Subject: Robot for cleaning concrete walls in a decommissioned hall

Hello,

Our research group takes down nuclear buildings. People on scaffolds still measure and strip the walls by hand, and we want them out of the hall. Please design a tracked decontamination robot with suction cups that carries our tools up bare, vertical concrete walls as high as 6 m. The hall is indoors, dry and dusty.

There are two tools, a contamination detector and a laser head. Each has four M6 threads on a 52 mm square. One is in use at a time, weighing up to 15 kg with its mounting, and the other travels with the machine. One person must be able to swap them. The detector has to come within 20 mm of the wall without touching it. Our 3D scanner (5 kg, 3/8 inch tripod thread) also rides along and must see over the machine.

For transport everything goes into a goods lift 1.25 m wide, 2.0 m deep and 2.7 m high, rated for 600 kg. On site there is one 230 V, 16 A socket and compressed air at 6 bar, up to 900 l/min.

Falling is our main worry. The robot must stay on the wall if any one cup loses its vacuum. If the building's air or mains fails, it must hold for half an hour. An emergency stop must halt all motion and shut off the laser, but must never let the robot drop. We will hang a safety rope from above, so please provide anchor points to EN 795 type A.

We need one machine. It is a premium piece of research equipment, and reliability comes before price. A small steelwork and machine shop will build it. There is no money for moulds or dies, and only one welder.

Kind regards

---

**1. What can pull it off the wall**

The part on the wall, with its tool, comes to about 123 kg, or 1,205 N. I place its centre 220 mm off the wall, or about 173 mm behind the cups' faces when these are drawn in, so it peels with 1,205 × 0.22 = 265 Nm. The other cases are one dead cup, lost air or mains, and a stop in mid-step.

**2. Only the light part climbs**

- A mast on the carrier would need at least three telescopic stages to get from 2.7 m to 6 m. Its tip would sway where the detector must stay within 20 mm of the wall.
- If the whole machine climbed, about 510 kg would need 5,000 / (0.5 × 1,340) = 7.5 cups against sliding alone, with no margin.

So a tracked carrier brings a separate climber to the wall, stands it upright and lets go.

**3. Fourteen cups that walk**

A sliding suction skirt leaks on rough concrete, so the climber steps. A ladder frame, 930 × 630 mm, has four cups at each end. A trolley inside it has six more on a 350 mm circle. One group holds while the other moves.

- Each cup seals on a 146 mm bore. At 0.8 bar below ambient it holds 0.08 × π/4 × 146² = 1,340 N.
- With the trolley holding alone, the top cup is pulled with 265 / (3 × 0.175) = 505 N, a safety of 2.7 without the end cups' push. Four cups on the same circle would see 757 N and leave only three after a failure.
- Closed-cell foam seals, and a slotted rubber pad carries the shear.
- Every cup has its own ejector, so one leak doesn't drain the others.

**4. Stepping, hand-over and turning**

- **Slide:** ±200 mm on two size 20 rails. The 400 W servo gives 1.27 × 3 × 2π / 0.010 = 2,390 N before losses, rated 2,000 N, against 1,205 N. A second brake sits on the ball screw in case the belt fails.
- **Cup lifts:** air cylinders push and 25 mm guide shafts bear the weight. The end cups travel 75 mm and the trolley's 50 mm, so each hand-over has stroke in reserve. Reducers at 1.2 bar limit an end's push to 2 × 1,257 mm² × 0.12 = 302 N, because that push tries to peel off the holding cups.
- **Turn:** ±180° on a crossed roller ring. The ladder's centre can lie about 160 mm off the axis, which needs 193 Nm. The servo gives 65 × 125/25 = 325 Nm, rated 300 Nm. Air and bus cross in a rotary union, so no line twists there.

**5. Letting go and catching again**

A cradle holds the climber by four 12 mm steel tabs in slots 16 mm wide, whose mouths open to 40 mm. Sprung pins lock them without air or current.

- **Tilt:** in transport the climber leans back 25°, which puts its centre about 80 mm behind the idler axle. At worst, raised and 5° past upright, it needs 1,205 × 0.54 = 650 Nm plus the cradle's share. Two self-locking 6 kN actuators on a 0.135 m lever give 1,620 Nm.
- **Lift:** 250 mm by an 80 mm cylinder, 3,016 N against about 1.8 kN.
- **Slew:** the same ring, gears and servo as the trolley's turn. On a 5° slope the climber asks for 1,205 × 0.45 × sin 5° = 47 Nm of the 300 Nm.

**6. A carrier that doesn't tip**

The tracks are 900 mm wide overall, with 720 mm between idler and sprocket axles. In the worst pose the climber's centre is 0.28 m ahead of the idler axle: 340 Nm, against roughly 3.9 kN × 0.36 m = 1,400 Nm from the carrier. Bottles, batteries and supplies sit at the rear for this reason.

Each track has a 150 Nm gear motor and a 24:36 toothed belt. The rated 210 Nm at the sprocket pulls 2.2 kN. Turning on the spot at friction 0.7 needs about 0.9 kN a side.

**7. Air, power and lines**

Fourteen ejectors use 14 × 55 = 770 l/min. Two 8 l bottles at 200 bar back them with 3,200 l. Without current every ejector keeps sucking, and a stop never cuts them.

The climber runs on 48 V through an umbilical, whose pull goes into an anchor block and not into the connection box. Two cable chains serve the trolley. Batteries on the carrier feed the climber if the mains fails.

**8. Tools and scanner**

The tool rides beside the ladder on a 100 mm feed. The cylinder's 295 N exceeds the tool's 150 N weight in any attitude. A bought changer stays locked without air. The spare tool hangs in a magazine on the rear stand. The scanner sits on a boom at 2,027 mm, above the docked climber's 1,910 mm.

**Making one machine without tooling**

- Carrier, mast and cradle: sawn S235 tube and laser-cut plate, welded. Seats for rails and rings are machined after welding, because welding distorts them.
- Climber: mostly aluminium 6061-T6, screwed together. Beams are milled on both faces so that the rails lie true.
- Axles, hubs and caps: turned. Wheel bowls: spun.
- Belt cover: sintered PA12, which needs no mould.
- Bought: tracks, gear motors, servos, slewing rings, rails, ball screw, cylinders, ejectors, changer, fall arrester and electrical units.

**Assembly and service**

1. Weld the chassis. Fit motors, hubs, belts, wheels and tracks.
2. Add deck, slewing ring and turntable, then guard rails and boxes.
3. Pin on the mast and fit the actuators and cradle.
4. Build the ladder round its trolley. Fit screw, lifts, disc and cups, then dock the climber.
5. Fit stand top, scanner mast, magazine, bottles and batteries.

The dock blocks are welded to the cradle with the finished ladder as their jig, so the ladder's frame has to be put together once before step 3. Air units unscrew from the front, and the bottles slide out to the rear.

**Check against the brief**

- 6 m walls: to be tested. Nothing in the mechanism limits height, but the umbilical must be cut to length, and its hanging weight isn't in these sums yet and must be added.
- 15 kg tool: met in weight by the changer's 25 kg rating and the feed. Its overhang gives about 150 × 0.18 = 27 Nm, against the feed carriage's 200 Nm; the changer's moment limit has to be looked up. The mounts have the four M6 holes on a 52 mm square.
- Detector within 20 mm: not shown. At full feed, with the holding cups 50 mm out, its mesh is 9 mm from the wall and its crystal 19 mm. That leaves 1 mm for tolerances and an uneven wall, so a longer feed has to be worked out.
- Tool swap by one person: missed. It is done by hand, as the cradle can't reach the magazine, and the upper tool has to be lifted to about 1.9 m. That is too high for 15 kg, so both bays must sit side by side below shoulder height; the magazine's width has to be worked out again.
- Scanner's view over the machine: met in the docked pose, with its mirror at 2,332 mm over the climber's 1,910 mm.
- Lift size: met with both tools parked, about 1,110 wide, 1,670 long and 2,395 mm high, within 1,250 × 2,000 × 2,700 mm. The new bays and cups must stay inside this too.
- 600 kg: to be weighed. The budget of 450 kg is overrun, as adding up the pieces gives about 510 kg, or 520 kg with a fall arrester of some 10 kg. All the changes still to come must fit into the 80 kg left.
- 16 A socket: not shown. 2,870 W / 230 V = 12.5 A becomes 15.6 A at a power factor of 0.8; the inverters' real one has to be looked up, and corrected if lower.
- 900 l/min at 6 bar: the flow is met at 770 l/min, the pressure is to be tested. With all ejectors running, the last gets barely the 4.5 bar it needs, so wider air lines have to be worked out.
- One cup lost: missed, and to be tested. I estimate a safety of 1.45 in the worst pose at friction 0.5. Vacuum lifting asks for 2, so the cups need at least 2 / 1.45 = 1.4 times the area; what their wider circle adds in length and weight has to be worked out.
- Half an hour without supplies: to be tested. At an estimated 70 l/min, 3,200 l last 46 minutes; the climber's battery lasts 1.7 hours.
- Stop halts all motion: to be tested. Every electric drive loses its torque, the scanner its supply and every air cylinder's valve its coil current, and the laser's shutter closes, all at once. With valves left live for 5 s to set free cups down, a cup lift at 30 mm/s could run its whole 75 mm in 2.5 s. Cut at once, with about 0.05 s for relay and valve, it runs on 30 × 0.05 = 1.5 mm, and one group always holds. A torn umbilical opens the stop's loop too, but takes the 48 V with it; only then do the climber's valves get 5 s to set free cups down. Like the brakes, the latch pins still spring shut, inside their blocks, and the scanner's mirror runs out. Please tell me whether you allow these two motions; your answer is still open.
- Stop without dropping: to be tested. Check valves hold the cylinders, and the screw's brake 2,513 N against 1,205 N; the turning servo's brake must be checked for 193 Nm.
- Rope anchors: to be tested. The two eyes are type A for 12 kN, but the ladder's screwed corners behind them need a pull test.
- Dusty hall: missed. The ejectors have filters, but the ball screw is bare and the climber's converter has a mesh case, so both need covers.

Weak spots: if the umbilical tears, the climber's own bottle lasts only about five minutes, and then the rope holds. This isn't settled: half an hour at 70 l/min takes 2,100 l, not its 330 l, so it needs a larger bottle, whose weight the larger cups must bear too. With one 400 mm step of slack in the rope, the fall would pull with about 8 kN. So a retractable fall arrester for loads comes with the machine, rated for 200 kg against the climber's 123 kg. It keeps the rope taut, and must brake below the 12 kN that the eyes bear. Hang it from above, and hook its sling into both eyes.

The laser's housing ends 58.5 mm from the wall at full feed, and is open at the side by which the beam leaves, so the laser may run only in a closed, interlocked room. The head's wall sensors are set so that the shutter opens only at this distance. A skirt with a brush edge must close the gap round the beam to the wall; its shape, its fixing and the room for it in the magazine have to be worked out. The interlock stays.

The model that follows still lacks eight changes: the laser's skirt, the lower tool bays, the larger cups, the fall arrester, the climber's larger bottle, the longer feed, the wider air lines and the dust covers. Most of them keep someone from harm, so the machine can't be released to you before all are in.

design.py (build123d, millimetres) builds the pieces and their assembly, and ends with product, the parts list, where each made piece names the folder of its shop programs. Its other words: bodies: what moves as one, the first standing still; joins: how the copies of a body hold; joints: a tree, each at 0 in the pose drawn; stops: copies that meet at the end of a range; loops: pins that close a linkage; couples: gears, screws, belts and cables; rolls: how it runs on the floor; cables: drawn only; order: each copy with the way it comes from, and how far; show: about six seconds of the product at work; along: threaded on before the wire is fixed; carries: the load of its use; yearly: how many are made in a year; spec: the ratings, loads, sizes and flows of such a product; drives: what moves each axis; tools: tool points with their payload. Part 1 of 7:

FILE: design.py
"""Suction climber for decontaminating concrete walls, docked in the cradle of its tracked carrier."""
import math
from functools import cache

from build123d import *


X, Y, Z = Vector(1, 0, 0), Vector(0, 1, 0), Vector(0, 0, 1)
LOW = (Align.CENTER, Align.CENTER, Align.MIN)
SIDES = (-1, 1)  # left, right; the robot faces -x
CLEAR = {3: 3.4, 4: 4.5, 5: 5.5, 6: 6.6, 8: 9, 10: 11, 12: 13.5}  # clearance holes, ISO 273
PITCH = {3: 0.5, 4: 0.7, 5: 0.8, 6: 1, 8: 1.25, 10: 1.5, 12: 1.75, 20: 1.5, 9.73: 0.907, 13.16: 1.337, 20.96: 1.814, 9.525: 1.588}  # also M20 x 1.5, G1/8, G1/4, G1/2 and 3/8-16
SINK = 2.24  # countersink over thread size, ISO 10642
FINE = {8: 1, 12: 1}  # the pitch of the proximity switches
SLEEVE_D, SLEEVE_WALL = {6: 12, 8: 14, 10: 16}, 2.5  # sleeves welded into tubes where a screw passes through
SLEEVE_HOLE = {m: d + 0.2 for m, d in SLEEVE_D.items()}
EDGE_BREAK = 0.3  # open cut edges are broken so wide: tubes and the guard band are filed, large plates chamfered on the mill, small pieces tumbled; only the filed ones are drawn
BUSH_L = 12  # M6 thread bushes, welded in where a tube's wall is too thin to tap


def ring_of(d, count, start=0, centre=(0, 0)):
    """Points on a bolt circle."""
    turns = [math.radians(start + 360 * k / count) for k in range(count)]
    return [(centre[0] + d / 2 * math.cos(t), centre[1] + d / 2 * math.sin(t)) for t in turns]


def grid(xs, ys):
    return [(x, y) for x in xs for y in ys]


def rect(x0, x1, y0, y1):
    return [(x0, y0), (x1, y0), (x1, y1), (x0, y1)]


# Tube sections: width, height, wall
TUBE_80, TUBE_60, TUBE_40, TUBE_43, TUBE_30 = (40, 80, 3), (40, 60, 6), (40, 40, 3), (30, 40, 2.5), (30, 30, 2)
GUARD_TUBE, PIPE_27 = (40, 40, 2), (26.9, 0, 2.3)

# Running gear
TRACK_Y, TRACK_W, TRACK_PITCH, TRACK_LINKS, TRACK_PHASE = 360, 180, 60, 34, 0.25
TRACK_INNER, CARCASS, LUG_H, HORN_H, HORN_T, HORN_GAP = 87, 18, 12, 22, 12, 17  # the horns hold the track within 1 on idler and sprocket
AXLE_Z = TRACK_INNER + CARCASS + LUG_H
IDLER_X, SPROCKET_X, ROAD_XS, ROAD_R = -375, 345, (-146, 117), 80
ROAD_Z = CARCASS + LUG_H + ROAD_R
AXLE_D, IDLER_AXLE_D, JOURNAL, WHEEL_BEARING, BEARING_W = 30, 36, 25, 52, 15  # 6205
HUB_D, HUB_L, HUB_SPAN, HUB_SEAT = 64, 110, 96, WHEEL_BEARING - 0.015  # span: over the two bearings; seat M7
BOWL_T, BOWL_AT = 2.5, 32
BOWL = [(0, 0), (46, 0), (ROAD_R - BOWL_T, 18), (ROAD_R - BOWL_T, 45.5)]  # its inside
SPROCKET_TEETH, SPROCKET_T, SPIGOT_D, DRIVE_HUB_D = 10, 15, 60, 90
CORD_R = SPROCKET_TEETH * TRACK_PITCH / (2 * math.pi)  # the pitch line lies on the cords, in the middle of the carcass
SPROCKET_BOLTS, PULLEY_BOLTS = ring_of(74, 3, 90), ring_of(88, 3, 30)
STUB_D, DRIVE_BEARING, PULLEY_SPIGOT, HUB_FLANGE = 50, (35, 62, 14), 70, (104, 28)  # the sprocket's axle in the beam; 6007
COLLAR_D, COLLAR_W = 56, 16  # DIN 705
PULLEY_Y, PULLEY_W, DRIVE_TEETH, DRIVEN_TEETH = 222, 44, 24, 36  # AT10; the belt bears 225 N m at the sprocket
DRIVE_HUB_L, DRIVE_SEAT = TRACK_Y + SPROCKET_T / 2 - PULLEY_Y, 8
WASHER_T = 6

# Chassis
BEAM_Y, BEAM_Z, BEAM_TOP, NOSE_X, TAIL_X = 195, 110, 150, -420, 585
STUB_Y = BEAM_Y - 25
BASE_T, MOTOR_AT, TAKE_UP = 6, (-112, 145, 244), 5  # each motor slides in slots to tighten its belt
BASE_TOP = BEAM_TOP + BASE_T
GEARBOX_TOP, GEARBOX_HALF = 358, 80
DRAW_Y, DRAW_Z = 180, 172  # a screw through the air panel draws each motor forward, with 4 kN, before its feet are tightened
GEARBOX_FEET, GEARBOX_POSTS = grid((-60, 60), (-50, 10)), grid((-65, 65), (58,))  # y outward
BATTERY, TRAY_AT, TRAY_T, STRAP_BOLTS = (181, 77, 167), (564, 185), 3, [(0, -85), (0, 85)]  # beside the bottles; they come out to the rear
STRAP_Z, STRAP_T, FOAM_T = BATTERY[2] + 2, 3, 3  # the strap squeezes its foam by a third
SUPPLIES, EARTH_AT = {"Control supply": (662, 140), "Slew supply": (490, -45), "Umbilical supply": (784, 135)}, (452, -248)  # the slew's hangs under the bottle tray, the others lie on the floor plate
SMALL_SUPPLY, SUPPLY_BOLTS, LARGE_SUPPLY, LARGE_SUPPLY_BOLTS = (68, 244, 39), [(0, -116), (0, 116)], (144, 280, 48.5), grid((-50, 50), (-134, 134))
PANEL_X, PANEL_T = -215, 5
AIR_BOLTS, AIR_GRIP, AIR_ZS, AIR_SPACER, INLET_D = [(-62, 0), (62, 0)], 49, (335, 258), 105, 20.96  # G1/2
LIDAR_AT, LIDAR_BOLTS, LIDAR_FEET = (-462, -51, AXLE_Z + 20), [(-6, 96), (41, 96)], [(13, -22), (31, -22)]
SHELF_Z, SHELF_POSTS = 503, [(125, 0), (235, 0)]
BUS_BOX_AT, BOTTLE_D, BOTTLES, BOTTLE_Z, YOKE_Z = (185, -175), 171, [(535, -188), (535, -2)], 155, 392
YOKE_POST_AT, RECEIVER_AT, RADIO_AT = (465, -95), (400, -150), (378, -50)
RECEIVER_D, RECEIVER_PORTS, RECEIVER_PORT_L = 88, [(135, 32), (22, 212), (35, 157)], 12  # bearing and height of its fittings: wall air, bottles, umbilical
BOOT_R, BOOT_H, CLAMP_Z, CLAMP_T, CLAMP_ROD = BOTTLE_D / 2 + 3, 260, 350, 8, 175  # a bar draws the bottles into the yoke, which is open to the rear
LEG_XS, LEG_Y, FLOOR_Z, STAND_Z, STAND_T, PLUG_T = (605, 835), 298, 24, 710, 8, 10
GUARD_Y, GUARD_Z, GUARD_X, GUARD_BOLT = 338, 418, (-193, 858), 48
WIDE_GUARD = (-260, 560)  # the right rail stands out as far as the magazine
POST_AT, POST_TOP, FOOT_BOLT_Y = (-440, 184), 294, 226
SWITCH_BOX_X, BACK_GLANDS, COMPUTER_AT, STOP_AT, STATION_H = 377, (64, -62), (738, -210), (810, 200), 54
CONTROL_BOX, CONTROL_Y, CONTROL_GLANDS, GLAND_L = (210, 220, 140), 435, range(-75, 76, 30), 18  # on the outriggers
CONTROL_BOLTS = grid([s * (LEG_XS[1] - LEG_XS[0]) / 2 for s in SIDES], (-70, 70))
MAIN_SWITCH_AT, LASER_SOCKET_AT = [(CONTROL_BOX[0] / 2, y, CONTROL_BOX[2] / 2) for y in (-10, 42)]  # in its rear wall

# Slewing ring with its gear stage, for the turntable and the trolley
RING_BORE, RING_SPLIT, RING_D, RING_W, SEAT_T = 90, 147.5, 210, 25, 10
SEAT_D, SEAT_BORE, SEAT_SPIGOT = 142, 78, 6  # its spigots centre the ring on the plate that carries the servo
SKIM, PILOT, PILOT_D, GEAR_SEAT_D = 1, 2, RING_D + 0.04, 260  # seats are faced so deep, after any welding; the outer ring sits in a pilot, H7
RING_RELIEF = 152  # both rings are equally wide, so the turntable is recessed over the fixed one
INNER_BOLTS, OUTER_BOLTS, GEAR_BOLTS = ring_of(112, 12, 15), ring_of(187, 12, 15), ring_of(228, 6)
MODULE, GEAR_TEETH, PINION_TEETH, GEAR_W, BACKLASH = 2, 125, 25, 18, 0.15
GEAR_CENTRES = MODULE * (GEAR_TEETH + PINION_TEETH) / 2
SERVO_PILOT, SERVO_SHAFT, SERVO_BOLTS = 45, 16, ring_of(58, 4, 45, (GEAR_CENTRES, 0))
PINION_AT, PINION_HUB, PINION_HUB_D, PINION_L = 9, 14, 32, 31
RING_PLATE_T = 10  # the deck, and the trolley's lift plate
RING_TOP, UNDERSIDE = RING_PLATE_T + SEAT_T + RING_W, -PILOT - SKIM

# Turntable
SLEW_X, DECK_Z, TABLE_R, TABLE_T, SLIDE_RING_T = -130, 440, 198, 9, 6  # the turntable is so thick over its pilot
TABLE_Z = DECK_Z + RING_TOP + TABLE_T
SLIDERS = [ring_of(320, 1, a)[0] for a in (140, 180, 220)]
PIVOT, PIVOT_D, BUSH_SEAT, LUG_Y, LUG_T = (-117, 552), 25, 28, 112, 15
ACTUATOR_FOOT, ACTUATOR_Y, ACTUATOR_SHUT, ACTUATOR_STROKE = (30, 525), 90, 286, 80
CLEVIS_PIN, CLEVIS_W, EYE_T, EYE_SEAT = 10, 30, 10, 12  # ground shoulder screws, ISO 7379, in composite bushes: 27 MPa in use, 60 at stall
CLEVIS_SLOT = EYE_T + 1  # room for the rolled plate's thickness, and for the place of the welded eyes
STOP_X, STOP_TOP, TURN_BOX_AT, TURN_BOX_BOLTS = -175, 603, (118, -152), [(100, -144), (125, -144)]

# Cradle and climber. Their frame: x is the depth behind the plate faces, z runs up the ladder.
TILT, MAST_D, PIVOT_U = 25, 640, -590
PAST_UPRIGHT, STOP_LEAN = 5, 6.5  # the actuators end at the first; the stop screw catches an unpinned mast at the second
CRADLE = Pos(PIVOT[0], 0, PIVOT[1]) * Rot(0, TILT, 0) * Pos(-MAST_D, 0, -PIVOT_U)
MAST_Y, MAST_FOOT, MAST_TOP, FOOT_T, EAR_T = 90, -500, 40, 10, 20
ACTUATOR_HEAD = (720, -270)
LIFT_STROKE, LIFT_BOLTS = 250, grid((-36, 36), (-36, 36))  # ISO 15552, bore 80
RAIL_H, RAIL_PITCH, BLOCK_H, BLOCK_L, BLOCK_BOLTS = 17.5, 60, 30, 77.5, grid((-18, 18), (-16, 16))  # size 20
MAST_RAIL, MAST_RAIL_U, LIFT_BLOCKS = 520, -220, (-380, -250)
RAIL_SEAT, SHIM_T = (22, 1), 1  # the mast's rail seats are milled after welding; a shim on each block is chosen to suit
MAST_RAIL_Y = MAST_Y + 20 - RAIL_SEAT[1]
CHEEK_T, CHEEK_SEAT = 10, (54, 2)  # the cradle's cheeks are thicker by the depth of their seats; one side-and-face cutter runs between them and cuts both, before the arms are welded on
CHEEK_Y = MAST_RAIL_Y + BLOCK_H + SHIM_T
CRADLE_LEG, CRADLE_FOOT, CRADLE_TOP, CRADLE_RUNG, YOKE_U, YOKE_T = (648, 170), -130, 577, 260, 50, 25
DOCK_Y, DOCK_D, DOCK_L, DOCK_W, DOCK_SLOT, DOCK_US = 321, 155, 130, 50, 35, (-623, 575)
SLOT_W, MOUTH_W, MOUTH_L, RAMP_L, RAMP_W, RAMP_ANGLE = 16, 40, 42, 15, 31, 25  # mouth and ramps gather a tab from 10 aside and 14 above or below
DOCK_WINDOW, DOCK_RELIEF = (97, 123, 5, 45), (13, 30)  # the relief keeps steel away from the dock switch's face
DOCK_SWITCH_IN, DOCK_SWITCH_L, SEAT_SWITCH_X = 19, 22, 24
CAP, CAP_AT = (52, 16, 18), (50, 17)
LATCH_D, LATCH_IN, LATCH_PIN, LATCH_STROKE, LATCH_BOLTS = 221, 14, 12, 30, grid((-16.25, 16.25), [16.25])  # ISO 21287, bore 32
LATCH_SIDE, LATCH_L = 47, 44 + LATCH_STROKE + 10  # the standard's body, the stroke, and room for the spring
LADDER_D, LADDER_H, LADDER_Y, LADDER_T, LADDER_U = 205, 80, 290, 25, 465
CROSS_T, CROSS_H = 30, 85
CROSS_U, LADDER_BACK = LADDER_U - CROSS_T / 2, LADDER_D + LADDER_H
CORNER_BOLTS = grid((216, 235, 254, 273), (-8.5, 8.5))
CROSS_HOLDS = grid([LADDER_D + CROSS_H / 2], (-215, 215))  # two holes hold a cross member on the mill while its ends are cut
TAB_T, TAB_BLOCK_D, TAB_BLOCK_US, TAB_BLOCK_BOLTS = 12, 165, (420, 520), (430, 450)
TAB_BOLTS, TAB_HOLES, SPARE_HOLE_U = [(194, 482), (177, 505)], [(176, 483), (196, 505)], -380
TAB_FRONT, TAB_BACK, TAB_RAMP, TAB_PLAY = 162, 243, (20, 8), 3
CORNER_T, STRIP, STRIP_DS, STRIP_BOLTS = 4, (14, 700, 3), (222, 277), grid([0], range(-340, 341, 170))
SLIDE_D, SLIDE_RAIL, SLIDE_STROKE, SLIDE_BLOCK = 258, 700, 200, 91.25
BEAM_SKIM, RAIL_EDGE_W = 2.5, 10  # both faces of the beams are milled, and the cross members to one length; the left rail lies against the rib that stays, the right is aligned to it
CHEEK_U, BUFFER_H, STOP_BLOCK, BUFFER_IN = 132, 26, (30, 50, 54), 36  # the trolley's cheeks meet the buffers square on, 18 before the rails end
BUFFER_U, STOP_BOLTS = CHEEK_U + SLIDE_STROKE + BUFFER_H, [(0, -15), (0, 15)]
STOP_U = BUFFER_U + STOP_BLOCK[0] / 2
SWITCH_D, SWITCH_Y, SWITCH_U, SWITCH_L = 281, 272, 312, 40  # 1 from the side of a carriage's steel body, which covers it 4 before the buffer
SWITCH_PLATE_T, SWITCH_BOLTS = 6, grid([LADDER_Y + LADDER_T / 2], (-13, 13))
SCREW_Y, SCREW_LEAD, SCREW_SHOULDER, SCREW_BEARING = -150, 10, 447, 32  # 6002
NUT_BOLTS = [ring_of(47, 1, a)[0] for a in (45, 135, 225, 315)]
BRAKE_D, BRAKE_H, BRAKE_HUB, BRAKE_BOLTS = 84, 36, (24, 18), ring_of(72, 3, 60)  # on the screw's lower end
NUT_BLOCK_L, NUT_BLOCK_BOLTS = 40, grid((-33, 33), (-10, 10))
SLIDE_TEETH, SLIDE_CENTRES, SLIDE_TAKE_UP, MOTOR_PLATE_T = (20, 60), 81.3, 2, 8  # HTD 5M, belt 375
SLIDE_PULLEY_AT, SLIDE_PULLEY_W, SLIDE_BORES = 13.5, 19, (14, 12)
BELT_COVER, BELT_COVER_H, BELT_COVER_BOLTS = (-52.5, 121, -53, 53), 30, [(-46.5, -47), (115, 47)]
MOTOR_BOLTS, MOTOR_PLATE_BOLTS = ring_of(70, 4, 45, (SLIDE_CENTRES, 0)), grid((-36, 18), (-30, 30))
PLATE_STROKE, END_STROKE = 50, 75  # the end plates reach 25 past the trolley's; they draw in to 35 while these are set down
SENSOR_SLOT, SENSOR_PROUD, SENSOR_ENDS = 5, 3, 20  # a cylinder's position sensor lies in a slot, stands out of it, and is so much longer than the stroke
END_LIFT_Y, END_LIFT_U, TROLLEY_LIFT_Y = 150, 490, 95  # the end lifts stand outside the circle that the trolley's plates sweep
LIFT_BAR, LIFT_BAR_YS = (90, 360, 12), (-105, -35, 35, 105)  # on the cross member's front
END_LIFTS = grid([END_LIFT_U], (-END_LIFT_Y, END_LIFT_Y))
END_GUIDES = grid([END_LIFT_U], (-60, 60))  # two shafts at each end bear the climber's weight, 300 N each with 30 MPa; the cylinders only push
LIFT_REDUCER, SET_DOWN_BAR = (50, 56, 50), 1.2  # it limits an end's push on the wall
SET_DOWN_SECONDS = 5  # the climber's valve coils outlast a torn umbilical by so long, for both ends to be set down in turn; a stop cuts them at once
CYLINDER_PORT, PORT_VALVE, SMALL_PORT = 15, (14, 22, 18), 9.73  # a port's distance from the cylinder's end; its valve: across, high, and the reach of its tube sockets; G1/8
PILOT_H, BLANK_L, PILOT_BRANCH = 7, 8, (12, 26)  # the valve's pilot socket; a blanking plug's head; the pilot tubes' Y connector, across and long
EJECTOR_REACH = 24  # of its two air sockets
NOZZLE_D, NOZZLE_L, NOZZLE_X = 16, 66, 15  # the barrel with the ejector's two stages and silencer
VACUUM = 0.8  # bar below ambient: the least at which the climber walks
PUSHER_SIDE, PUSHER_BODY, PUSHER_BOLTS = 55, 45, [(-19, -19), (19, 19)]  # ISO 21287, bore 40; the body is so much longer than the stroke
PUSHER_SPOTS = [Pos(0, s * TROLLEY_LIFT_Y) * Rot(0, 0, -45) for s in SIDES]
GUIDES, GUIDE_D, GUIDE_L, GUIDE_SPIGOT = grid((-85, 85), (-85, 85)), 25, 170, 16  # four shafts bear the climber's weight and turning torque
GUIDE_BUSH, GUIDE_FLANGE, GUIDE_BOLTS = (40, 112), (50, 8), ring_of(51, 4, 45)
TROLLEY_D, TROLLEY_T, TROLLEY_U, TROLLEY_BOLTS = 221, 12, 130, (-110, -55, 0, 55, 110)
TROLLEY_Y = LADDER_Y - BLOCK_H - SHIM_T - CHEEK_T
CARRIER_D, CARRIER_T, DISC_R, BAND_T, BAND_W = 45, 12, 213, 2, 45
END_LIFT_D, LIFT_PLATE_D = LADDER_D - LIFT_BAR[2], CARRIER_D + CARRIER_T + RING_TOP
PUSHER_REACH, END_REACH = TROLLEY_D - LIFT_PLATE_D, END_LIFT_D - CARRIER_D - CARRIER_T
END_GUIDE_L = END_REACH + END_STROKE  # the shaft fills its bush at full stroke
BAND_WAYS, BAND_SCREW_IN = [Vector(q) for q in ring_of(2, 12, 15)], 9  # the band's screws, and their distance from the disc's face
BAND_R = DISC_R + 0.4  # it slips over the disc
UNION_D, UNION_L, UNION_PILOT, UNION_BOLTS = 70, 42, 48, ring_of(60, 4, 45)  # the rotary union with slip ring, in the slewing ring's bore
UNION_FLOOR = RING_PLATE_T - SKIM - SEAT_SPIGOT - 0.5  # it stands on this floor of the lift plate, behind the ring seat's spigot
ROTOR_D, ROTOR_FACE, ROTOR_STEM = 50, 51, (24, 28)
ROTOR_COLLAR = (36, 8)
AIR_SOCKET_D, AIR_SOCKET_L, AIR_SOCKET_HEX, UNION_BORE = 14, 22, (16, 5.5), 6  # its push-in sockets for 8 mm tube
BUS_PLUG_AT, BUS_PLUG_D, BUS_PLUG_L = (0, 17.5), 10, 26  # its keyed M8 plugs
OUTLET_Z = ROTOR_FACE + 15.5  # socket and plug are straight behind the housing, and angled on the rotor, level with the ejectors
DISC_BORE, SPOKE_W, SPOKE_TIP = 160, 16, ROTOR_D / 2 + 2  # one spoke reaches into the disc's open middle, and turns the rotor
ROTOR_FORK, FORK_GAP = (35, 26, 5), SPOKE_W + 1  # reach, width and thickness; with this play the spoke puts no side load on the union
PLATE_D, PLATE_FRONT, PLATE_FLOOR, PLATE_BACK, PORT_R, PORT_D = 162, 4, 8, 22, 50, 13.16  # G1/4
SEAL_OD, SEAL_ID, PAD_T, PAD_RIM = 160, 146, 5, 6  # the closed-cell foam is squeezed from 8 to the pad's 5
O_RING, O_RING_SEAT = (11, 2), (16, 1.5)  # seals the middle screw against the swivel
END_PLATES, DISC_PLATES = [(-250, 450), (-87, 532), (87, 532), (250, 450)], ring_of(350, 6, 90)  # 6 apart at the least, at any slide and turn
CHAIN_W, CHAIN_H, CHAIN_R, CHAIN_PITCH, CHAIN_END_T, CHAIN_END_BOLTS = 82, 30, 75, 36, 8, [(23, -18), (59, -18)]
CHAIN_DS, CHAIN_YS, CHAIN_TOPS, CHAIN_LOOPS, CHAIN_ENDS = (122, 150), (-300, 330), (385, 60), (-250, -300), (-145, -100)  # left, right
CHAIN_BOLT_DS, HOLDER_US, HOLDER_T, HOLDER_BOLTS = (140, 220), ((290, -37), (34, -74)), 3, grid((220, 275), (-12, 12))
CHAIN_END_YS = [y + 2 * CHAIN_R + CHAIN_H / 2 + CHAIN_END_T for y in CHAIN_YS]  # where the moving ends meet arm and bridge
ARM_T, BRIDGE_W, BRIDGE_U = 12, 18, CHAIN_ENDS[1] + CHAIN_END_BOLTS[0][1]
BRIDGE_FOOT = 25  # the bridge's edge runs straight beside its tapped holes
ARM_BOLTS, BRIDGE_BOLTS = grid((-120, -90), [CHAIN_END_YS[0] + ARM_T / 2]), grid([BRIDGE_U], (195, 219))
COVER_US, COVER_BOLTS = (-147, 147), grid((230, 262), (-16, 16))
SIDE_Y, SIDE_T, SIDE_BOLTS = -LADDER_Y - LADDER_T, 8, grid((224, 276), (-44, 20))
CHANGER_D, CHANGER_U, CHANGER_T, CHANGER_BOLTS, PLUG_ELBOW = 217, 8, 12, ring_of(70, 4), (138, 45)
FEED_STROKE, FEED_OUT = 100, 25
FEED_AT, FEED_BODY, FEED_BOLTS = (428, -1), (48, 40, 140), grid((10, 130), (-18, 18))
FEED_RAIL, FEED_RAIL_AT, FEED_BLOCK_D = 190, (232, 48), 257  # the rail bears the tool, the cylinder only pushes
FEED_LUG, FEED_LUG_D, FEED_LUG_BOLTS = 20, 235, [(0, -15), (0, 15)]
FEED_REACH = FEED_AT[0] - FEED_LUG_D - FEED_LUG / 2
SIDE_UNITS = {"Climber controller": (362, 102), "Side valve terminal": (335, -89), "Climber supply": (378, -176), "Servo drive": (293, -172)}
UMBILICAL_AT, UMBILICAL_BOX, SIDE_EARTH = (392, -85), (100, 120, 80), (365, 30)  # behind the side plate
ANCHOR_AT, ANCHOR, ANCHOR_BOLTS = (417, -183), (30, 66, 70), [(0, -22), (0, 22)]  # the umbilical pulls on this block behind the side plate, not on the box
ANCHOR_HOSE, ANCHOR_GLANDS, FERRULE_L, CORD_GRIP_L = (0, 19), [(-16.5, 53), (16.5, 53)], 48, 26  # up the ladder, and from the plate
FEED_FITTING_H = 18  # push-in fitting G1/2 for 10 mm tube
UNIT_BOLTS = [(0, -15), (0, 15)]
RESISTOR_AT, RESISTOR_BOLTS = (345, -183), [(0, -26), (0, 26)]  # behind the side plate
RESERVE_U, RESERVE_D, RESERVE_L, RESERVE_BOLTS = -45, 104, 200, [(-112, 0), (160, 0)]  # behind the right beam
RESERVE_PORT, RESERVE_VALVE_L = (115, 20, RESERVE_D / 2 + 8), 42  # the reducer's outlet
BACKUP_U, BACKUP, BACKUP_BOLTS = -229, (90, 90, 100), [(-53, 0), (53, 0)]  # the climber's battery, below the reserve bottle
CLIMBER_STOP_Y, CLIMBER_STOP_BOLTS = 230, [(-32, 0), (32, 0)]  # behind the lower cross member
IO_BOX_AT, IO_PLATE_T, IO_PLATE_BOLTS = (-178, 592), 6, (-205, -238)
IO_SPACER_T, IO_NECK = 12, (-250, -190)  # the spacer brings the box in front of the upper left latch cylinder
IO_BOX_H, LID_T, LID_BOLTS, GLAND_H = 42, 8, grid((-44, 44), (-51, 51)), 14
BOARD, BOARD_Z, BOARD_BOLTS = (74, 88, 1.6), 10, grid((-31, 31), (-38, 38))
VALVE_PLUGS, FEED_PLUGS, PLUG_H = grid(range(-25, 26, 10), [26]), [(-20.75, -32), (13.75, -32)], 7.5  # the latter for 24 V and for the controller
GLANDS = [(x, y + 9 * SIDES[k % 2]) for k, (x, y) in enumerate(VALVE_PLUGS)] + FEED_PLUGS
TROLLEY_VALVES, EYE_Y, EYE_BASE = (-195, 80), 250, (30, 2, 14)  # an eye's base: across, and the heights between which its ring turns
CRADLE_VALVES = (745, -370)

# Scanner mast and tool magazine
TOWER_X, TOWER_Y, BOOM_Z, BOOM_TIP, APEX = 785, 60, 2027, -12, (952, 2184)
STAY_X, WEDGE_T = 335, 25
PEDESTAL, PEDESTAL_BOLTS, ADAPTER_H, ADAPTER_BOLTS = (90, 140, 8, 120), (20, 100), 45, [(-30, 0), (30, 0)]
ANGLE, ANGLE_T, ANGLE_BOLTS = 30, 4, grid([19], (20, 60, 100))  # the pedestal hangs between the booms by two angles
SCANNER_AT = (BOOM_TIP + PEDESTAL[3] / 2, 0, BOOM_Z - 15 + PEDESTAL[1] + ADAPTER_H)
HEAD_Z, HEAD_BOW, MIRROR_Z, TRIPOD = 108, 450, 135, 9.525  # 3/8-16 tripod thread, ISO 1222
LEAN, RACK_X, RACK_T = 22.5, 650, 6
RACK = Pos(RACK_X, 0, STAND_Z) * Rot(-LEAN, 0, 0) * Plane.YZ.location  # x across the ladder, y along it, z rearward
RACK_RAILS, RACK_TOP, RACK_RUNGS = (72, 222), 1125, (290, 820)
RACK_BOLTS = [(72, 70), (72, 190), (222, 130), (222, 230)]
TIE_FOOT, TIE_PAD_L, TIE_BOLTS = (30, 76, 8), 60, [(-324, 1114), (-356, 924)]  # each tie has a foot that is screwed to the upper plate, and a pad on its post
BAYS = [(-172, 20, 130), (-162, 865, 175)]  # middle, foot, distance of the tool rails
TOOL_RAIL, TOOL_RAIL_BOLTS, TOOL_T, NECK, NECK_T, NECK_AT = (30, 205, 25), [(-4, -78), (-4, 78)], 10, 76, 12, 160
NECK_BOLTS, TOOL_LIP = grid((-26, 26), (-26, 26)), 7
HOUSING, HOUSING_AT, HOUSING_SHELVES = (165, 387, 92, 6), (-48, -330), (5, 38, 382)


# ---- Modelling helpers

def at(origin, z=Z, x=None):
    return Plane(origin, x_dir=x, z_dir=z).location


def box(x0, x1, y0, y1, z0, z1, mode=Mode.ADD):
    with Locations(((x0 + x1) / 2, (y0 + y1) / 2, (z0 + z1) / 2)):
        Box(abs(x1 - x0), abs(y1 - y0), abs(z1 - z0), mode=mode)


def rods(d, starts, way, length, mode=Mode.ADD):
    with Locations(*[at(p, way) for p in starts]):
        Cylinder(d / 2, length, align=LOW, mode=mode)


def drill(d, starts, way, depth):
    rods(d, starts, way, depth, Mode.SUBTRACT)


def slots(d, centres, travel, depth):
    """Holes in a plate that let a screw move so far each way along x."""
    with BuildSketch() as s:
        with Locations(*centres):
            SlotCenterToCenter(2 * travel, d)
    extrude(s.sketch, amount=depth, mode=Mode.SUBTRACT)


def countersink(m, starts, way, depth):
    with Locations(*[at(p, -way) for p in starts]):
        CounterSinkHole(CLEAR[m] / 2, SINK * m / 2, depth, 90)


def level(points, z):
    return [(x, y, z) for x, y in points]


def shift(points, dx, dy):
    return [(x + dx, y + dy) for x, y in points]


def outline(corners, r=0, mode=Mode.ADD):
    """A polygon with rounded corners, in the sketch that is open."""
    face = Face(Wire.make_polygon(corners))
    face = face if face.normal_at().Z > 0 else Face(Wire.make_polygon(corners[::-1]))
    add(face.fillet_2d(r, face.vertices()) if r else face, mode=mode)


def plate(t, corners, holes=None, sunk=None, r=2, windows=()):
    """A flat plate from z = 0 to t. holes: points by diameter; sunk: points by screw size, countersunk from above."""
    with BuildPart() as p:
        with BuildSketch():
            outline(corners, r)
            for window in windows:
                outline(window, 10, Mode.SUBTRACT)
        extrude(amount=t)
        for d, points in (holes or {}).items():
            drill(d, level(points, 0), Z, t)
        for m, points in (sunk or {}).items():
            countersink(m, level(points, t), -Z, t)
    return p.part


def turned(profile):
    """A round piece about z, from its half section (radius, z)."""
    with BuildPart() as p:
        with BuildSketch(Plane.XZ):
            outline(profile)
        revolve(axis=Axis.Z)
    return p.part


def sleeve(d, bore, length):
    with BuildPart() as p:
        Cylinder(d / 2, length, align=LOW)
        Hole(bore / 2)
    return p.part


def channel(width, height, length, t):
    """Sheet folded to a U along y, its underside on z = 0; the bends' radius is 1.5 t."""
    with BuildPart() as p:
        with BuildSketch(Plane.XZ):
            with Locations((0, height)):
                RectangleRounded(width, 2 * height, 2.5 * t)
                RectangleRounded(width - 2 * t, 2 * (height - t), 1.5 * t, mode=Mode.SUBTRACT)
            outline(rect(-width, width, height, 3 * height), mode=Mode.SUBTRACT)
        extrude(amount=length / 2, both=True)
    return p.part


class Strut:
    """A length of tube between two points; each end is sawn square, or to the face that it stands on."""

    def __init__(self, section, start, end, start_face=None, end_face=None, width_along=Y):
        axis = (Vector(end) - Vector(start)).normalized()
        self.section, self.length = section, (Vector(end) - Vector(start)).length
        self.plane = Plane(start, x_dir=width_along - axis * width_along.dot(axis), z_dir=axis)
        self.place = self.plane.location
        self.ends = [self.own(f * math.copysign(1, f.dot(axis))) if f else Z for f in (start_face, end_face)]

    def own(self, way):
        return Vector(way.dot(self.plane.x_dir), way.dot(self.plane.y_dir), way.dot(self.plane.z_dir))

    def make(self, *holes):
        """holes: diameter, starting points, direction and depth, in the frame that the tube is laid out in."""
        w, h, wall = self.section
        with BuildPart() as p:
            with BuildSketch(Plane.XY.offset(-100)):
                if h:
                    RectangleRounded(w, h, 1.5 * wall)
                    RectangleRounded(w - 2 * wall, h - 2 * wall, 0.5 * wall, mode=Mode.SUBTRACT)
                else:
                    Circle(w / 2)
                    Circle(w / 2 - wall, mode=Mode.SUBTRACT)
            extrude(amount=self.length + 200)
            split(bisect_by=Plane((0, 0, 0), z_dir=self.ends[0]), keep=Keep.TOP)
            split(bisect_by=Plane((0, 0, self.length), z_dir=self.ends[1]), keep=Keep.BOTTOM)
            square_ends = p.faces().filter_by(Plane.XY).edges()
            if square_ends:
                chamfer(square_ends, EDGE_BREAK)  # filed, inside and out
            for d, starts, way, depth in holes:
                drill(d, [self.plane.to_local_coords(Vector(s)) for s in starts], self.own(way), depth)
        return p.part


def gear_face(teeth):
    """Involute spur teeth, 20 degrees, the first on +x."""
    pitch, angle = MODULE * teeth / 2, math.radians(20)
    base, tip, root = pitch * math.cos(angle), pitch + MODULE, pitch - 1.25 * MODULE
    involute = lambda a: math.tan(a) - a
    half = lambda r: (math.pi * MODULE / 2 - BACKLASH) / (2 * pitch) + involute(angle) - involute(math.acos(min(base / r, 1)))
    polar = lambda r, a: (r * math.cos(a), r * math.sin(a))
    foot, step, edges = max(base, root), 2 * math.pi / teeth, []
    for k in range(teeth):
        for s in SIDES:
            edges.append(Edge.make_three_point_arc(*[polar(r, k * step + s * half(r)) for r in (foot, pitch, tip)]))
            if foot > root:
                edges.append(Edge.make_line(polar(root, k * step + s * half(foot)), polar(foot, k * step + s * half(foot))))
        edges.append(Edge.make_three_point_arc(*[polar(tip, k * step + s * half(tip)) for s in (-1, 0, 1)]))
        edges.append(Edge.make_three_point_arc(polar(root, k * step + half(foot)), polar(root, (k + 0.5) * step), polar(root, (k + 1) * step - half(foot))))
    face = Face(Wire.combine(edges)[0])
    return face if face.normal_at().Z > 0 else -face


def pulley_r(teeth, pitch):
    """Over the teeth of an AT10 or HTD 5M pulley."""
    return teeth * pitch / (2 * math.pi) - (0.9 if pitch == 10 else 0.57)


def pulley(teeth, pitch, width, bore, flange=0, key=None, set_screw=None):
    r = pulley_r(teeth, pitch)
    with BuildPart() as p:
        with BuildSketch():
            Circle(r)
            with PolarLocations(r, teeth):
                Rectangle(0.5 * pitch, 0.5 * pitch, mode=Mode.SUBTRACT)
        extrude(amount=width)
        if flange:
            rods(2 * r + 6, [(0, 0, 0), (0, 0, width - flange)], Z, flange)
        Hole(bore / 2)
        if key:
            box(0, bore / 2 + key / 2 - 0.2, -key / 2, key / 2, 0, width, Mode.SUBTRACT)  # keyway, DIN 6885
        if set_screw:
            drill(set_screw, [(0, 0, width / 2)], -X, r)
    return p.part


def belt(r0, r1, centres, back, width):
    """A toothed belt's back, round two pulleys along x."""
    lean = math.asin((r1 - r0) / centres)
    with BuildPart() as p:
        with BuildSketch():
            for grow, mode in ((back, Mode.ADD), (0, Mode.SUBTRACT)):
                a, b = [[(x - (r + grow) * math.sin(lean), s * (r + grow) * math.cos(lean)) for s in SIDES] for x, r in ((0, r0), (centres, r1))]
                with BuildLine():
                    ThreePointArc(a[1], (-r0 - grow, 0), a[0])
                    Line(a[0], b[0])
                    ThreePointArc(b[0], (centres + r1 + grow, 0), b[1])
                    Line(b[1], a[1])
                make_face(mode=mode)
        extrude(amount=width)
    return p.part


def case(w, h, depth, r=4, bolts=UNIT_BOLTS, m=4):
    """The housing of a bought unit, standing on z = 0, with tapped holes in its back."""
    with BuildPart() as p:
        with BuildSketch():
            RectangleRounded(w, h, r)
        extrude(amount=depth)
        chamfer(p.edges().group_by(Axis.Z)[-1], min(r / 2, 2))
        if bolts:
            drill(m, level(bolts, 0), Z, 2.5 * m)
    return p.part


def lid_seam(w, h, r, z, centre=(0, 0)):
    """The groove round a case, in the part that is being built."""
    with BuildSketch(Plane.XY.offset(z)) as s:
        with Locations(centre):
            Rectangle(w + 2, h + 2)
            RectangleRounded(w - 2, h - 2, r - 1, mode=Mode.SUBTRACT)
    extrude(s.sketch, amount=1, mode=Mode.SUBTRACT)


def sunk_heads(d, starts, way):
    """The heads of a bought unit's own screws, in the part that is being built; way points into it."""
    drill(d + 2, starts, way, 2)
    rods(d, [Vector(p) + way * 0.5 for p in starts], way, 1.5)
    drill(d / 2, starts, way, 2)


@cache
def screw(name):
    """A standard screw: its origin is under the head, or on top of a countersunk one; the shank points to -z."""
    kind, size = name.split(" M")
    d, length = map(float, size.split("x"))
    head, high = {"ISO4762": ({3: 5.5, 4: 7, 5: 8.5, 6: 10, 8: 13, 10: 16, 12: 18}.get(d), d), "ISO7380": (1.75 * d, 0.55 * d), "ISO4017": ({6: 10, 8: 13, 10: 16, 12: 18}.get(d), 0.64 * d)}.get(kind, (SINK * d, 0))
    with BuildPart() as p:
        rods(d, [(0, 0, 0)], -Z, length)
        if kind == "ISO4762":
            Cylinder(head / 2, high, align=LOW)
        elif kind == "ISO7380":
            add(turned([(0, 0), (head / 2, 0), (head / 2, 0.1 * d), (0.7 * d, 0.38 * d), (0.42 * d, high), (0, high)]))
        elif kind == "ISO10642":
            add(turned([(0, 0), (0, -head / 2), (head / 2, 0)]))
        with BuildSketch(Plane.XY.offset(high)):
            RegularPolygon(head / 2 if kind == "ISO4017" else {"ISO4762": 0.39, "ISO4026": 0.25}.get(kind, 0.31) * d, 6, major_radius=False)
        extrude(amount=-high if kind == "ISO4017" else -0.45 * d, mode=Mode.ADD if kind == "ISO4017" else Mode.SUBTRACT)
    return p.part


def nut(d, flats, high):
    with BuildPart() as p:
        with BuildSketch():
            RegularPolygon(flats / 2, 6, major_radius=False)
            Circle(d / 2, mode=Mode.SUBTRACT)
        extrude(amount=high)
    return p.part


def lock_nut(d, flats, high):
    """With a nylon insert, ISO 7040."""
    with BuildPart() as p:
        add(nut(d, flats, high))
        add(turned([(d / 2, high), (0.47 * flats, high), (0.4 * flats, high + 0.3 * d), (d / 2, high + 0.3 * d)]))
    return p.part


def dome_nut(d, flats, high):
    """DIN 1587."""
    r = 0.475 * flats
    with BuildPart() as p:
        add(nut(d, flats, high))
        with BuildSketch(Plane.XZ):
            with BuildLine():
                Polyline((0, 2 * d), (0, 1.2 * d), (d / 2, 1.2 * d), (d / 2, high), (r, high), (r, 2 * d - r))
                RadiusArc((r, 2 * d - r), (0, 2 * d), -r)
            make_face()
        revolve(axis=Axis.Z)
    return p.part


def bearing_ring(bore, outside, width, inner):
    """One ring of a sealed ball bearing; balls and seals go with the outer one."""
    split_r = bore / 2 + 0.16 * (outside - bore)
    groove = [(split_r, 0.3 * width), (split_r - 1, 0.5 * width), (split_r, 0.7 * width)]
    if inner:
        return turned([(bore / 2, 0), (split_r, 0), *groove, (split_r, width), (bore / 2, width)])
    lip = outside / 2 - 0.12 * (outside - bore)
    return turned([(split_r + 0.05, 0.3), *shift(groove, 0.05, 0), (split_r + 0.05, width - 0.3), (lip, width - 0.3), (lip, width), (outside / 2, width), (outside / 2, 0), (lip, 0), (lip, 0.3)])


# ---- Chassis

LEG_TOP = STAND_Z - STAND_T - PLUG_T
BAR_X, BAR_TOP = NOSE_X - 20, AXLE_Z + 20
SIDE_BEAM = Strut(TUBE_80, (NOSE_X, -BEAM_Y, BEAM_Z), (TAIL_X, -BEAM_Y, BEAM_Z))
FRONT_BAR = Strut(TUBE_40, (BAR_X, -245, AXLE_Z), (BAR_X, 245, AXLE_Z), width_along=X)
REAR_BAR = Strut(TUBE_80, (LEG_XS[0], 15 - LEG_Y, BEAM_Z), (LEG_XS[0], LEG_Y - 15, BEAM_Z), width_along=X)
SKID = Strut((25, 25, 2), (BAR_X - 20, -BEAM_Y, AXLE_Z - 32.5), (NOSE_X, -BEAM_Y, AXLE_Z - 32.5))
LEG = Strut(TUBE_43, (LEG_XS[0], -LEG_Y, FLOOR_Z), (LEG_XS[0], -LEG_Y, LEG_TOP))
SHELF_POST = Strut(TUBE_43, (*SHELF_POSTS[0], BASE_TOP), (*SHELF_POSTS[0], SHELF_Z - 3 - PLUG_T))
YOKE_POST = Strut(TUBE_30, (*YOKE_POST_AT, BOTTLE_Z), (*YOKE_POST_AT, YOKE_Z))
CLAMP_BUSH = (YOKE_POST_AT[0] + 15, YOKE_POST_AT[1], CLAMP_Z)
LEFT_RAIL = Strut(GUARD_TUBE, (GUARD_X[0], -GUARD_Y, GUARD_Z), (GUARD_X[1], -GUARD_Y, GUARD_Z))
RIGHT_RAIL = Strut(GUARD_TUBE, (*WIDE_GUARD, GUARD_Z), (GUARD_X[1], WIDE_GUARD[1], GUARD_Z))
OUTRIGGER = Strut(GUARD_TUBE, (0, LEG_Y + 20, GUARD_Z), (0, WIDE_GUARD[1] - 20, GUARD_Z), width_along=X)
GUARD_POST = Strut(TUBE_30, (POST_AT[0], -POST_AT[1], BAR_TOP + 5), (POST_AT[0], -POST_AT[1], POST_TOP))
LEFT_STRUT = Strut(PIPE_27, (POST_AT[0] + 15, -POST_AT[1], POST_TOP - 20), (GUARD_X[0], 42 - GUARD_Y, GUARD_Z), X, X, width_along=X)
RIGHT_STRUT = Strut(PIPE_27, (POST_AT[0], POST_AT[1] + 15, POST_TOP - 20), (WIDE_GUARD[0] + 25, WIDE_GUARD[1] - 20, GUARD_Z), Y, Y)
BAR_BUSHES = [(BAR_X, s * FOOT_BOLT_Y) for s in SIDES] + shift(LIDAR_FEET, *LIDAR_AT[:2])
LEG_BUSHES = [(LEG_XS[0], -LEG_Y - 15, GUARD_Z + s * GUARD_BOLT) for s in SIDES]
BASE_BOLTS = [(MOTOR_AT[0] + x, s * (MOTOR_AT[1] + y)) for s in SIDES for x, y in GEARBOX_FEET]
SWITCH_BOX_BOLTS = [(SWITCH_BOX_X + x, -GUARD_Y - 20, GUARD_Z) for x in (-70, 70)]


def make_side_beam():
    own = lambda x, z: SIDE_BEAM.plane.to_local_coords(Vector(x, -BEAM_Y - 20, z))
    with BuildPart() as p:
        add(SIDE_BEAM.make())
        drill(AXLE_D + 0.2, [own(x, ROAD_Z) for x in ROAD_XS], X, 40)
        drill(STUB_D + 0.2, [own(SPROCKET_X, AXLE_Z)], X, 40)
        with BuildSketch(Plane(own(IDLER_X + 5, AXLE_Z), x_dir=Z, z_dir=X)):  # the idler slides back to free the track
            SlotCenterToCenter(30, IDLER_AXLE_D + 0.2)
        extrude(amount=40, mode=Mode.SUBTRACT)
    return p.part


def make_front_bar():
    return FRONT_BAR.make((SLEEVE_HOLE[10], [(BAR_X - 20, s * BEAM_Y, AXLE_Z) for s in SIDES], X, 40), (SLEEVE_HOLE[6], level(BAR_BUSHES, BAR_TOP), -Z, 5))


def make_rear_bar():
    return REAR_BAR.make()


def make_skid():
    return SKID.make()


def make_stand_leg():
    return LEG.make((SLEEVE_HOLE[6], LEG_BUSHES, Y, 5))


def make_post_plug():
    return plate(PLUG_T, rect(-20, 20, -15, 15), {8: [(0, 0)]}, r=3.75)


FLOOR_BOLTS = shift(SUPPLY_BOLTS, *SUPPLIES["Control supply"]) + shift(LARGE_SUPPLY_BOLTS, *SUPPLIES["Umbilical supply"])


def make_floor_plate():
    return plate(4, rect(570, 860, -LEG_Y - 20, LEG_Y + 20), {4: FLOOR_BOLTS}, r=5)


BASE_HOLDS = grid((MOTOR_AT[0], 250), (-125, 125))  # they hold it on the mill

def make_base_plate():
    with BuildPart() as p:
        add(plate(BASE_T, rect(PANEL_X - 5, 265, -BEAM_Y - 10, BEAM_Y + 10), {CLEAR[6]: BASE_HOLDS}, r=5, windows=[rect(-15, 235, -165, -45), rect(-15, 235, 45, 165), rect(-180, 70, -30, 30)]))
        slots(CLEAR[10], BASE_BOLTS, TAKE_UP, BASE_T)
    return p.part


def make_air_panel():
    holes = {6: shift(AIR_BOLTS, 0, AIR_ZS[0]), CLEAR[6]: shift(AIR_BOLTS, 0, AIR_ZS[1]), CLEAR[10]: [(s * DRAW_Y, DRAW_Z) for s in SIDES]}
    return plate(PANEL_T, rect(-200, 200, BASE_TOP, 372), holes, windows=[rect(-80, 80, 185, 242)])


def crush_sleeve(m, length):
    return sleeve(SLEEVE_D[m], SLEEVE_D[m] - 2 * SLEEVE_WALL, length)


def make_rail_sleeve():
    return crush_sleeve(6, 40)


def make_tension_sleeve():
    return crush_sleeve(10, 40)


def make_boom_sleeve():
    return crush_sleeve(6, 30)


def make_rack_sleeve():
    return crush_sleeve(8, 40)


def make_thread_bush():  # the weld fills its chamfer, and is dressed flush
    r = SLEEVE_D[6] / 2
    return turned([(3, 0), (r - 1.5, 0), (r, 1.5), (r, BUSH_L), (3, BUSH_L)])


def make_air_spacer():
    with BuildPart() as p:
        Cylinder(8, AIR_SPACER, align=LOW)
        for z, way in ((0, Z), (AIR_SPACER, -Z)):
            drill(6, [(0, 0, z)], way, 15)
    return p.part


def make_bottle_tray():
    return plate(BOTTLE_Z - BEAM_TOP, rect(440, 625, -262, BEAM_Y + 10), {5: [EARTH_AT], 4: shift(SUPPLY_BOLTS, *SUPPLIES["Slew supply"])}, r=5, windows=[rect(470, 570, 90, 160)])


def make_yoke_post():
    return YOKE_POST.make((SLEEVE_HOLE[6], [CLAMP_BUSH], -X, 5))


def make_bottle_clamp():
    return plate(CLAMP_T, rect(-115, 115, -20, 20), {CLEAR[6]: [(0, 0)]}, r=5)


def make_clamp_rod():
    with BuildPart() as p:
        rods(6, [(0, 0, 0)], -Z, CLAMP_ROD)
    return p.part


def make_bottle_yoke():
    with BuildPart() as p:
        with BuildSketch():
            with Locations(*BOTTLES):
                Circle(BOOT_R + 6.5)
            outline(rect(325, 625, -200, -20), 10)
            with Locations(*BOTTLES):
                Circle(BOOT_R, mode=Mode.SUBTRACT)
            outline(rect(BOTTLES[0][0], 700, -300, 300), mode=Mode.SUBTRACT)
        extrude(amount=6)
        drill(CLEAR[6], level(shift(UNIT_BOLTS, *RECEIVER_AT), 0), Z, 6)
        drill(CLEAR[4], level([(RADIO_AT[0] + y, RADIO_AT[1]) for _, y in UNIT_BOLTS], 0), Z, 6)
    return p.part


def make_shelf_post():
    return SHELF_POST.make()


def make_shelf():
    """Upside down: x across the carrier, y along it from the first post."""
    own = lambda points: [(y, x - SHELF_POSTS[0][0], 0) for x, y in points]
    with BuildPart() as p:
        with Locations((0, 16, 0)):
            add(channel(520, 22, 242, 3))
        drill(2 * TABLE_R + 60, own([(SLEW_X, 0)]), Z, 3)
        drill(CLEAR[8], own(SHELF_POSTS), Z, 3)
        drill(CLEAR[4], own(shift(UNIT_BOLTS, *BUS_BOX_AT)), Z, 3)
    return p.part


def make_battery_tray():
    return channel(BATTERY[0] + 2 * (1 + TRAY_T), 25, 190, TRAY_T)


def make_battery_post():
    with BuildPart() as p:
        Cylinder(7, STRAP_Z, align=LOW)
        drill(6, [(0, 0, STRAP_Z)], -Z, 15)
    return p.part


def make_battery_strap():
    return plate(STRAP_T, rect(-15, 15, -95, 95), {CLEAR[6]: STRAP_BOLTS})


def make_battery_foam():
    return plate(FOAM_T, rect(-15, 15, -72, 72))


def make_battery():
    with BuildPart() as p:
        Box(*BATTERY, align=LOW)
        fillet(p.edges().filter_by(Axis.Z) + p.edges().group_by(Axis.Z)[0], 4)
        for s in SIDES:  # the terminals' pockets
            box(s * 66, s * 91, 2, 39, 149, 167, Mode.SUBTRACT)
            box(s * 72, s * 84, 18, 21, 149, 161)
    return p.part


def make_battery_fuse():  # its ear lies under a screw of the strap
    with BuildPart() as p:
        add(plate(2, rect(-11, 11, -8, 62), {CLEAR[6]: [(0, 0)]}))
        box(-11, 11, 10, 62, 2, 22)
    return p.part


def supply(size, bolts):
    w, length, high = size
    with BuildPart() as p:
        add(plate(2, rect(-w / 2, w / 2, -length / 2, length / 2), {CLEAR[4]: bolts}))
        box(-w / 2, w / 2, 12 - length / 2, length / 2 - 12, 2, high)
    return p.part


# The earth leads' ring terminals
EARTH_HOLE = 5.3  # hole in the palm
EARTH_B = 8.5  # palm width
EARTH_T = 1.7  # palm thickness
EARTH_L = 20  # length overall
EARTH_TUBE = 4.8  # tube diameter
EARTH_INNER = 3.1  # tube bore
EARTH_BARREL = 7  # tube length for the crimp


def make_earth_lug():
    end = EARTH_L - EARTH_B / 2
    with BuildPart() as lug:
        with BuildSketch():
            Circle(EARTH_B / 2)
            with Locations((EARTH_B / 4, 0)):
                Rectangle(EARTH_B / 2 + 0.2, EARTH_B)
            Circle(EARTH_HOLE / 2, mode=Mode.SUBTRACT)
        extrude(amount=EARTH_T)
        with BuildSketch(Plane.YZ.offset(EARTH_B / 2)):  # the flat palm opens into the tube
            with Locations((0, EARTH_T / 2)):
                RectangleRounded(EARTH_B, EARTH_T, 0.2 * EARTH_T)
        with BuildSketch(Plane.YZ.offset(end - EARTH_BARREL)):
            with Locations((0, EARTH_TUBE / 2)):
                RectangleRounded(EARTH_TUBE, EARTH_TUBE, EARTH_TUBE / 2 - 0.02)  # as good as round
        loft()
        with BuildSketch(Plane.YZ.offset(end - EARTH_BARREL)):
            with Locations((0, EARTH_TUBE / 2)):
                Circle(EARTH_TUBE / 2)
        extrude(amount=EARTH_BARREL)
        with BuildSketch(Plane.YZ.offset(end)):
            with Locations((0, EARTH_TUBE / 2)):
                Circle(EARTH_INNER / 2)
        extrude(amount=-EARTH_BARREL, mode=Mode.SUBTRACT)
        with Locations((end - EARTH_BARREL + 1.3, 0, EARTH_TUBE)):
            Cylinder(0.8, EARTH_TUBE, mode=Mode.SUBTRACT)  # to see that the wire is home
    return lug.part


def make_left_guard_rail():
    return LEFT_RAIL.make((SLEEVE_HOLE[6], SWITCH_BOX_BOLTS, Y, 40))


def make_right_guard_rail():
    return RIGHT_RAIL.make()


def make_outrigger():
    return OUTRIGGER.make((SLEEVE_HOLE[6], [(0, CONTROL_Y + y, GUARD_Z + 20) for _, y in CONTROL_BOLTS[:2]], -Z, 5))


def make_guard_lug():
    return plate(5, rect(-20, 20, -72, 72), {CLEAR[6]: [(0, s * GUARD_BOLT) for s in SIDES]})


def make_guard_tab():
    return plate(5, rect(0, 46, -20, 20), r=0)


def make_left_guard_strut():
    return LEFT_STRUT.make()


def make_right_guard_strut():
    return RIGHT_STRUT.make()


def make_guard_post():
    return GUARD_POST.make()


def make_guard_foot():
    return plate(5, rect(-22, 60, -20, 20), {CLEAR[6]: [(FOOT_BOLT_Y - POST_AT[1], 0)]})


def make_lidar_bracket():  # x points to the left, y to the rear
    with BuildPart() as p:
        with Locations((40, 17.5, 0)):
            add(channel(80, 104, 63, 4))
        box(38, 90, -20, 55, 0, 110, Mode.SUBTRACT)
        drill(CLEAR[6], [(-y, x, 0) for x, y in LIDAR_FEET], Z, 4)
        drill(CLEAR[5], [(0, x, z) for x, z in LIDAR_BOLTS], X, 4)
    return p.part


def make_lidar_body():
    with BuildPart() as p:
        for z, high, inset in ((3, 85, 0), (88, 1, 1), (89, 14, 0)):  # housing, seam and lid
            with BuildSketch(Plane.XY.offset(z)) as s:
                outline(rect(inset - 52, 52 - inset, inset - 51, 51 - inset))
                fillet(s.vertices().group_by(Axis.X)[0], 42 - inset)
            extrude(amount=high)
        chamfer(p.edges().group_by(Axis.Z)[0], 3)
        drill(5, [(x, -51, z) for x, z in LIDAR_BOLTS], Y, 12)
    return p.part


def make_lidar_hood():
    return turned([(0, 103), (48, 103), (46, 110), (32, 114), (32, 122), (38, 124), (46, 150), (46, 158), (42, 163), (32, 164), (31, 166), (0, 166)])


AIR_MODULES, REGULATORS = (-93, -31, 31, 93), (0, 2)
BRANCH_PORT = (AIR_MODULES[3], 39, 31)  # on the rear unit's last module, behind its filters and its check valve


def air_unit(regulator):
    """Four modules in a row, the air passing along +x; it stands on its back, y is up."""
    holes = air_holes(regulator)
    plugged = [x for x in AIR_MODULES if not any((x, 39, 31) in starts for _, starts, _, _ in holes)]
    with BuildPart() as p:
        box(-124, 124, -26, 26, 0, 52)
        with BuildSketch():
            with Locations(*[(x, 0) for x in AIR_MODULES]):
                RectangleRounded(58, 66, 5)
        extrude(amount=62)
        chamfer(p.edges().group_by(Axis.Z)[-1], 4)
        rods(48, [(x, 33, 31) for x in AIR_MODULES], Y, 6)
        rods(24, [(x, 39, 31) for x in plugged], Y, 3)  # screw plugs, and the caps' screws
        drill(9, [(x, 42, 31) for x in plugged], -Y, 3)
        drill(5, [(x + a, 39, 31 + b) for x in plugged for a, b in ring_of(38, 2, 45)], -Y, 2)
        rods(38, [(x, -33, 31) for x in AIR_MODULES[1:3]], -Y, 60)  # filter bowls
        drill(CLEAR[6], level(AIR_BOLTS, 0), Z, AIR_GRIP)
        drill(11, level(AIR_BOLTS, AIR_GRIP), Z, 20)
        for hole in holes:
            drill(*hole)
    return p.part


def air_holes(regulator):
    return [(20, [(AIR_MODULES[k], 39, 31) for k in (regulator, 1)], -Y, 10), (PORT_D, [(AIR_MODULES[regulator], 0, 62)], -Z, 12),
            *[(INLET_D, [(s * 124, 0, 31)], -s * X, 12) for s in SIDES], *[(INLET_D, [BRANCH_PORT], -Y, 12)] * (regulator == REGULATORS[0])]


def make_rear_air_unit():
    return air_unit(REGULATORS[0])


def make_front_air_unit():
    return air_unit(REGULATORS[1])


def make_air_elbow():  # the coupling points along x
    with BuildPart() as p:
        rods(INLET_D, [(0, 0, 0)], -Z, 10)
        box(-13, 13, -13, 13, 0, 34)
        chamfer(p.edges().filter_by(Axis.Z).group_by(Axis.Z)[-1], 4)
        for d, start, length in ((20, 13, 14), (26, 27, 22), (17, 49, 16)):
            rods(d, [(start, 0, 21)], X, length)
    return p.part


def make_air_knob():
    return turned([(0, -8), (10, -8), (10, 0), (22, 0), (22, 5), (15, 7), (14, 50), (11, 53), (0, 53)])


def make_air_solenoid():
    with BuildPart() as p:
        Cylinder(23, 14, align=LOW)
        rods(20, [(0, 0, 0)], -Z, 8)
        box(-15, 15, -20, 20, 14, 46)
        rods(14, [(0, 0, 46)], Z, 8)
    return p.part


def make_air_gauge():
    return turned([(0, -9), (PORT_D / 2, -9), (PORT_D / 2, 0), (9, 0), (9, 4), (24, 6), (24, 22), (21, 22), (21, 19), (0, 19)])


def make_bottle():
    r = BOTTLE_D / 2
    with BuildPart() as p:
        with BuildSketch(Plane.XZ):
            with BuildLine():
                Polyline((r, 355), (r, 12), (r - 12, 0), (0, 0), (0, 475), (19, 475), (19, 448))
                TangentArc((r, 355), (19, 448), tangent=(0, 1))
            make_face()
        revolve(axis=Axis.Z)
        drill(20, [(0, 0, 475)], -Z, 20)
    return p.part


def make_bottle_boot():
    r = BOTTLE_D / 2 - 0.04
    return turned([(r, 0), (BOOT_R, 0), (BOOT_R, BOOT_H - 10), (r + 1, BOOT_H), (r, BOOT_H)])


def make_bottle_manifold():
    span = BOTTLES[1][1] - BOTTLES[0][1]
    with BuildPart() as p:
        rods(26, [(0, y, 0) for y in (0, span)], Z, 48)
        rods(20, [(0, y, 0) for y in (0, span)], -Z, 16)
        rods(18, [(0, -30, 34)], Y, span + 60)
        rods(34, [(0, -55, 34), (0, span + 28, 34)], Y, 27)  # handwheels
        rods(16, [(0, span / 2, 34)], -Z, 30)
        rods(36, [(0, span / 2, 4)], -Z, 34)
    return p.part


RECEIVER_FITTINGS = [Rot(0, 0, turn) * at((RECEIVER_D / 2 + RECEIVER_PORT_L, 0, z), X, Z) for turn, z in RECEIVER_PORTS]


def make_air_receiver():
    with BuildPart() as p:
        Cylinder(RECEIVER_D / 2, 255, align=LOW)
        fillet(p.edges().group_by(Axis.Z)[-1], 6)
        for end in map(Plane, RECEIVER_FITTINGS):
            rods(20, [end.origin], -end.z_dir, RECEIVER_PORT_L + 4)
        drill(6, level(UNIT_BOLTS, 0), Z, 14)
    return p.part


def make_radio():
    with BuildPart() as p:
        with BuildSketch(Plane.XZ) as s:
            outline(rect(-47, 47, 0, 280))
            fillet(s.vertices().group_by(Axis.Y)[-1], 24)
        extrude(amount=14, both=True)
        drill(4, [(y, 0, 0) for _, y in UNIT_BOLTS], Z, 10)
    return p.part


def make_bus_box():
    with BuildPart() as p:
        add(case(150, 100, 80))
        with Locations(*[(75, y, 42) for y in range(-40, 41, 16)]):  # cooling fins
            Box(16, 4, 64)
        sunk_heads(6, [(-75, s * 20, 12) for s in SIDES], X)
    return p.part


def make_bus_plug():
    with BuildPart() as p:
        box(-7, 7, 0, 40, 0, 34)
        box(-7, 7, -3, 0, -36, 20)
        chamfer(p.edges().filter_by(Axis.X).group_by(Axis.Z)[-1], 9)
    return p.part


def make_bus_module():
    with BuildPart() as p:
        box(-9, 9, 0, 50, 0, 38)
        chamfer(p.edges().group_by(Axis.Z)[-1], 2)
        with Locations(*[(-9, y, 19) for y in (13, 25, 37)]):  # its three terminal strips
            Box(4, 7, 26, mode=Mode.SUBTRACT)
    return p.part
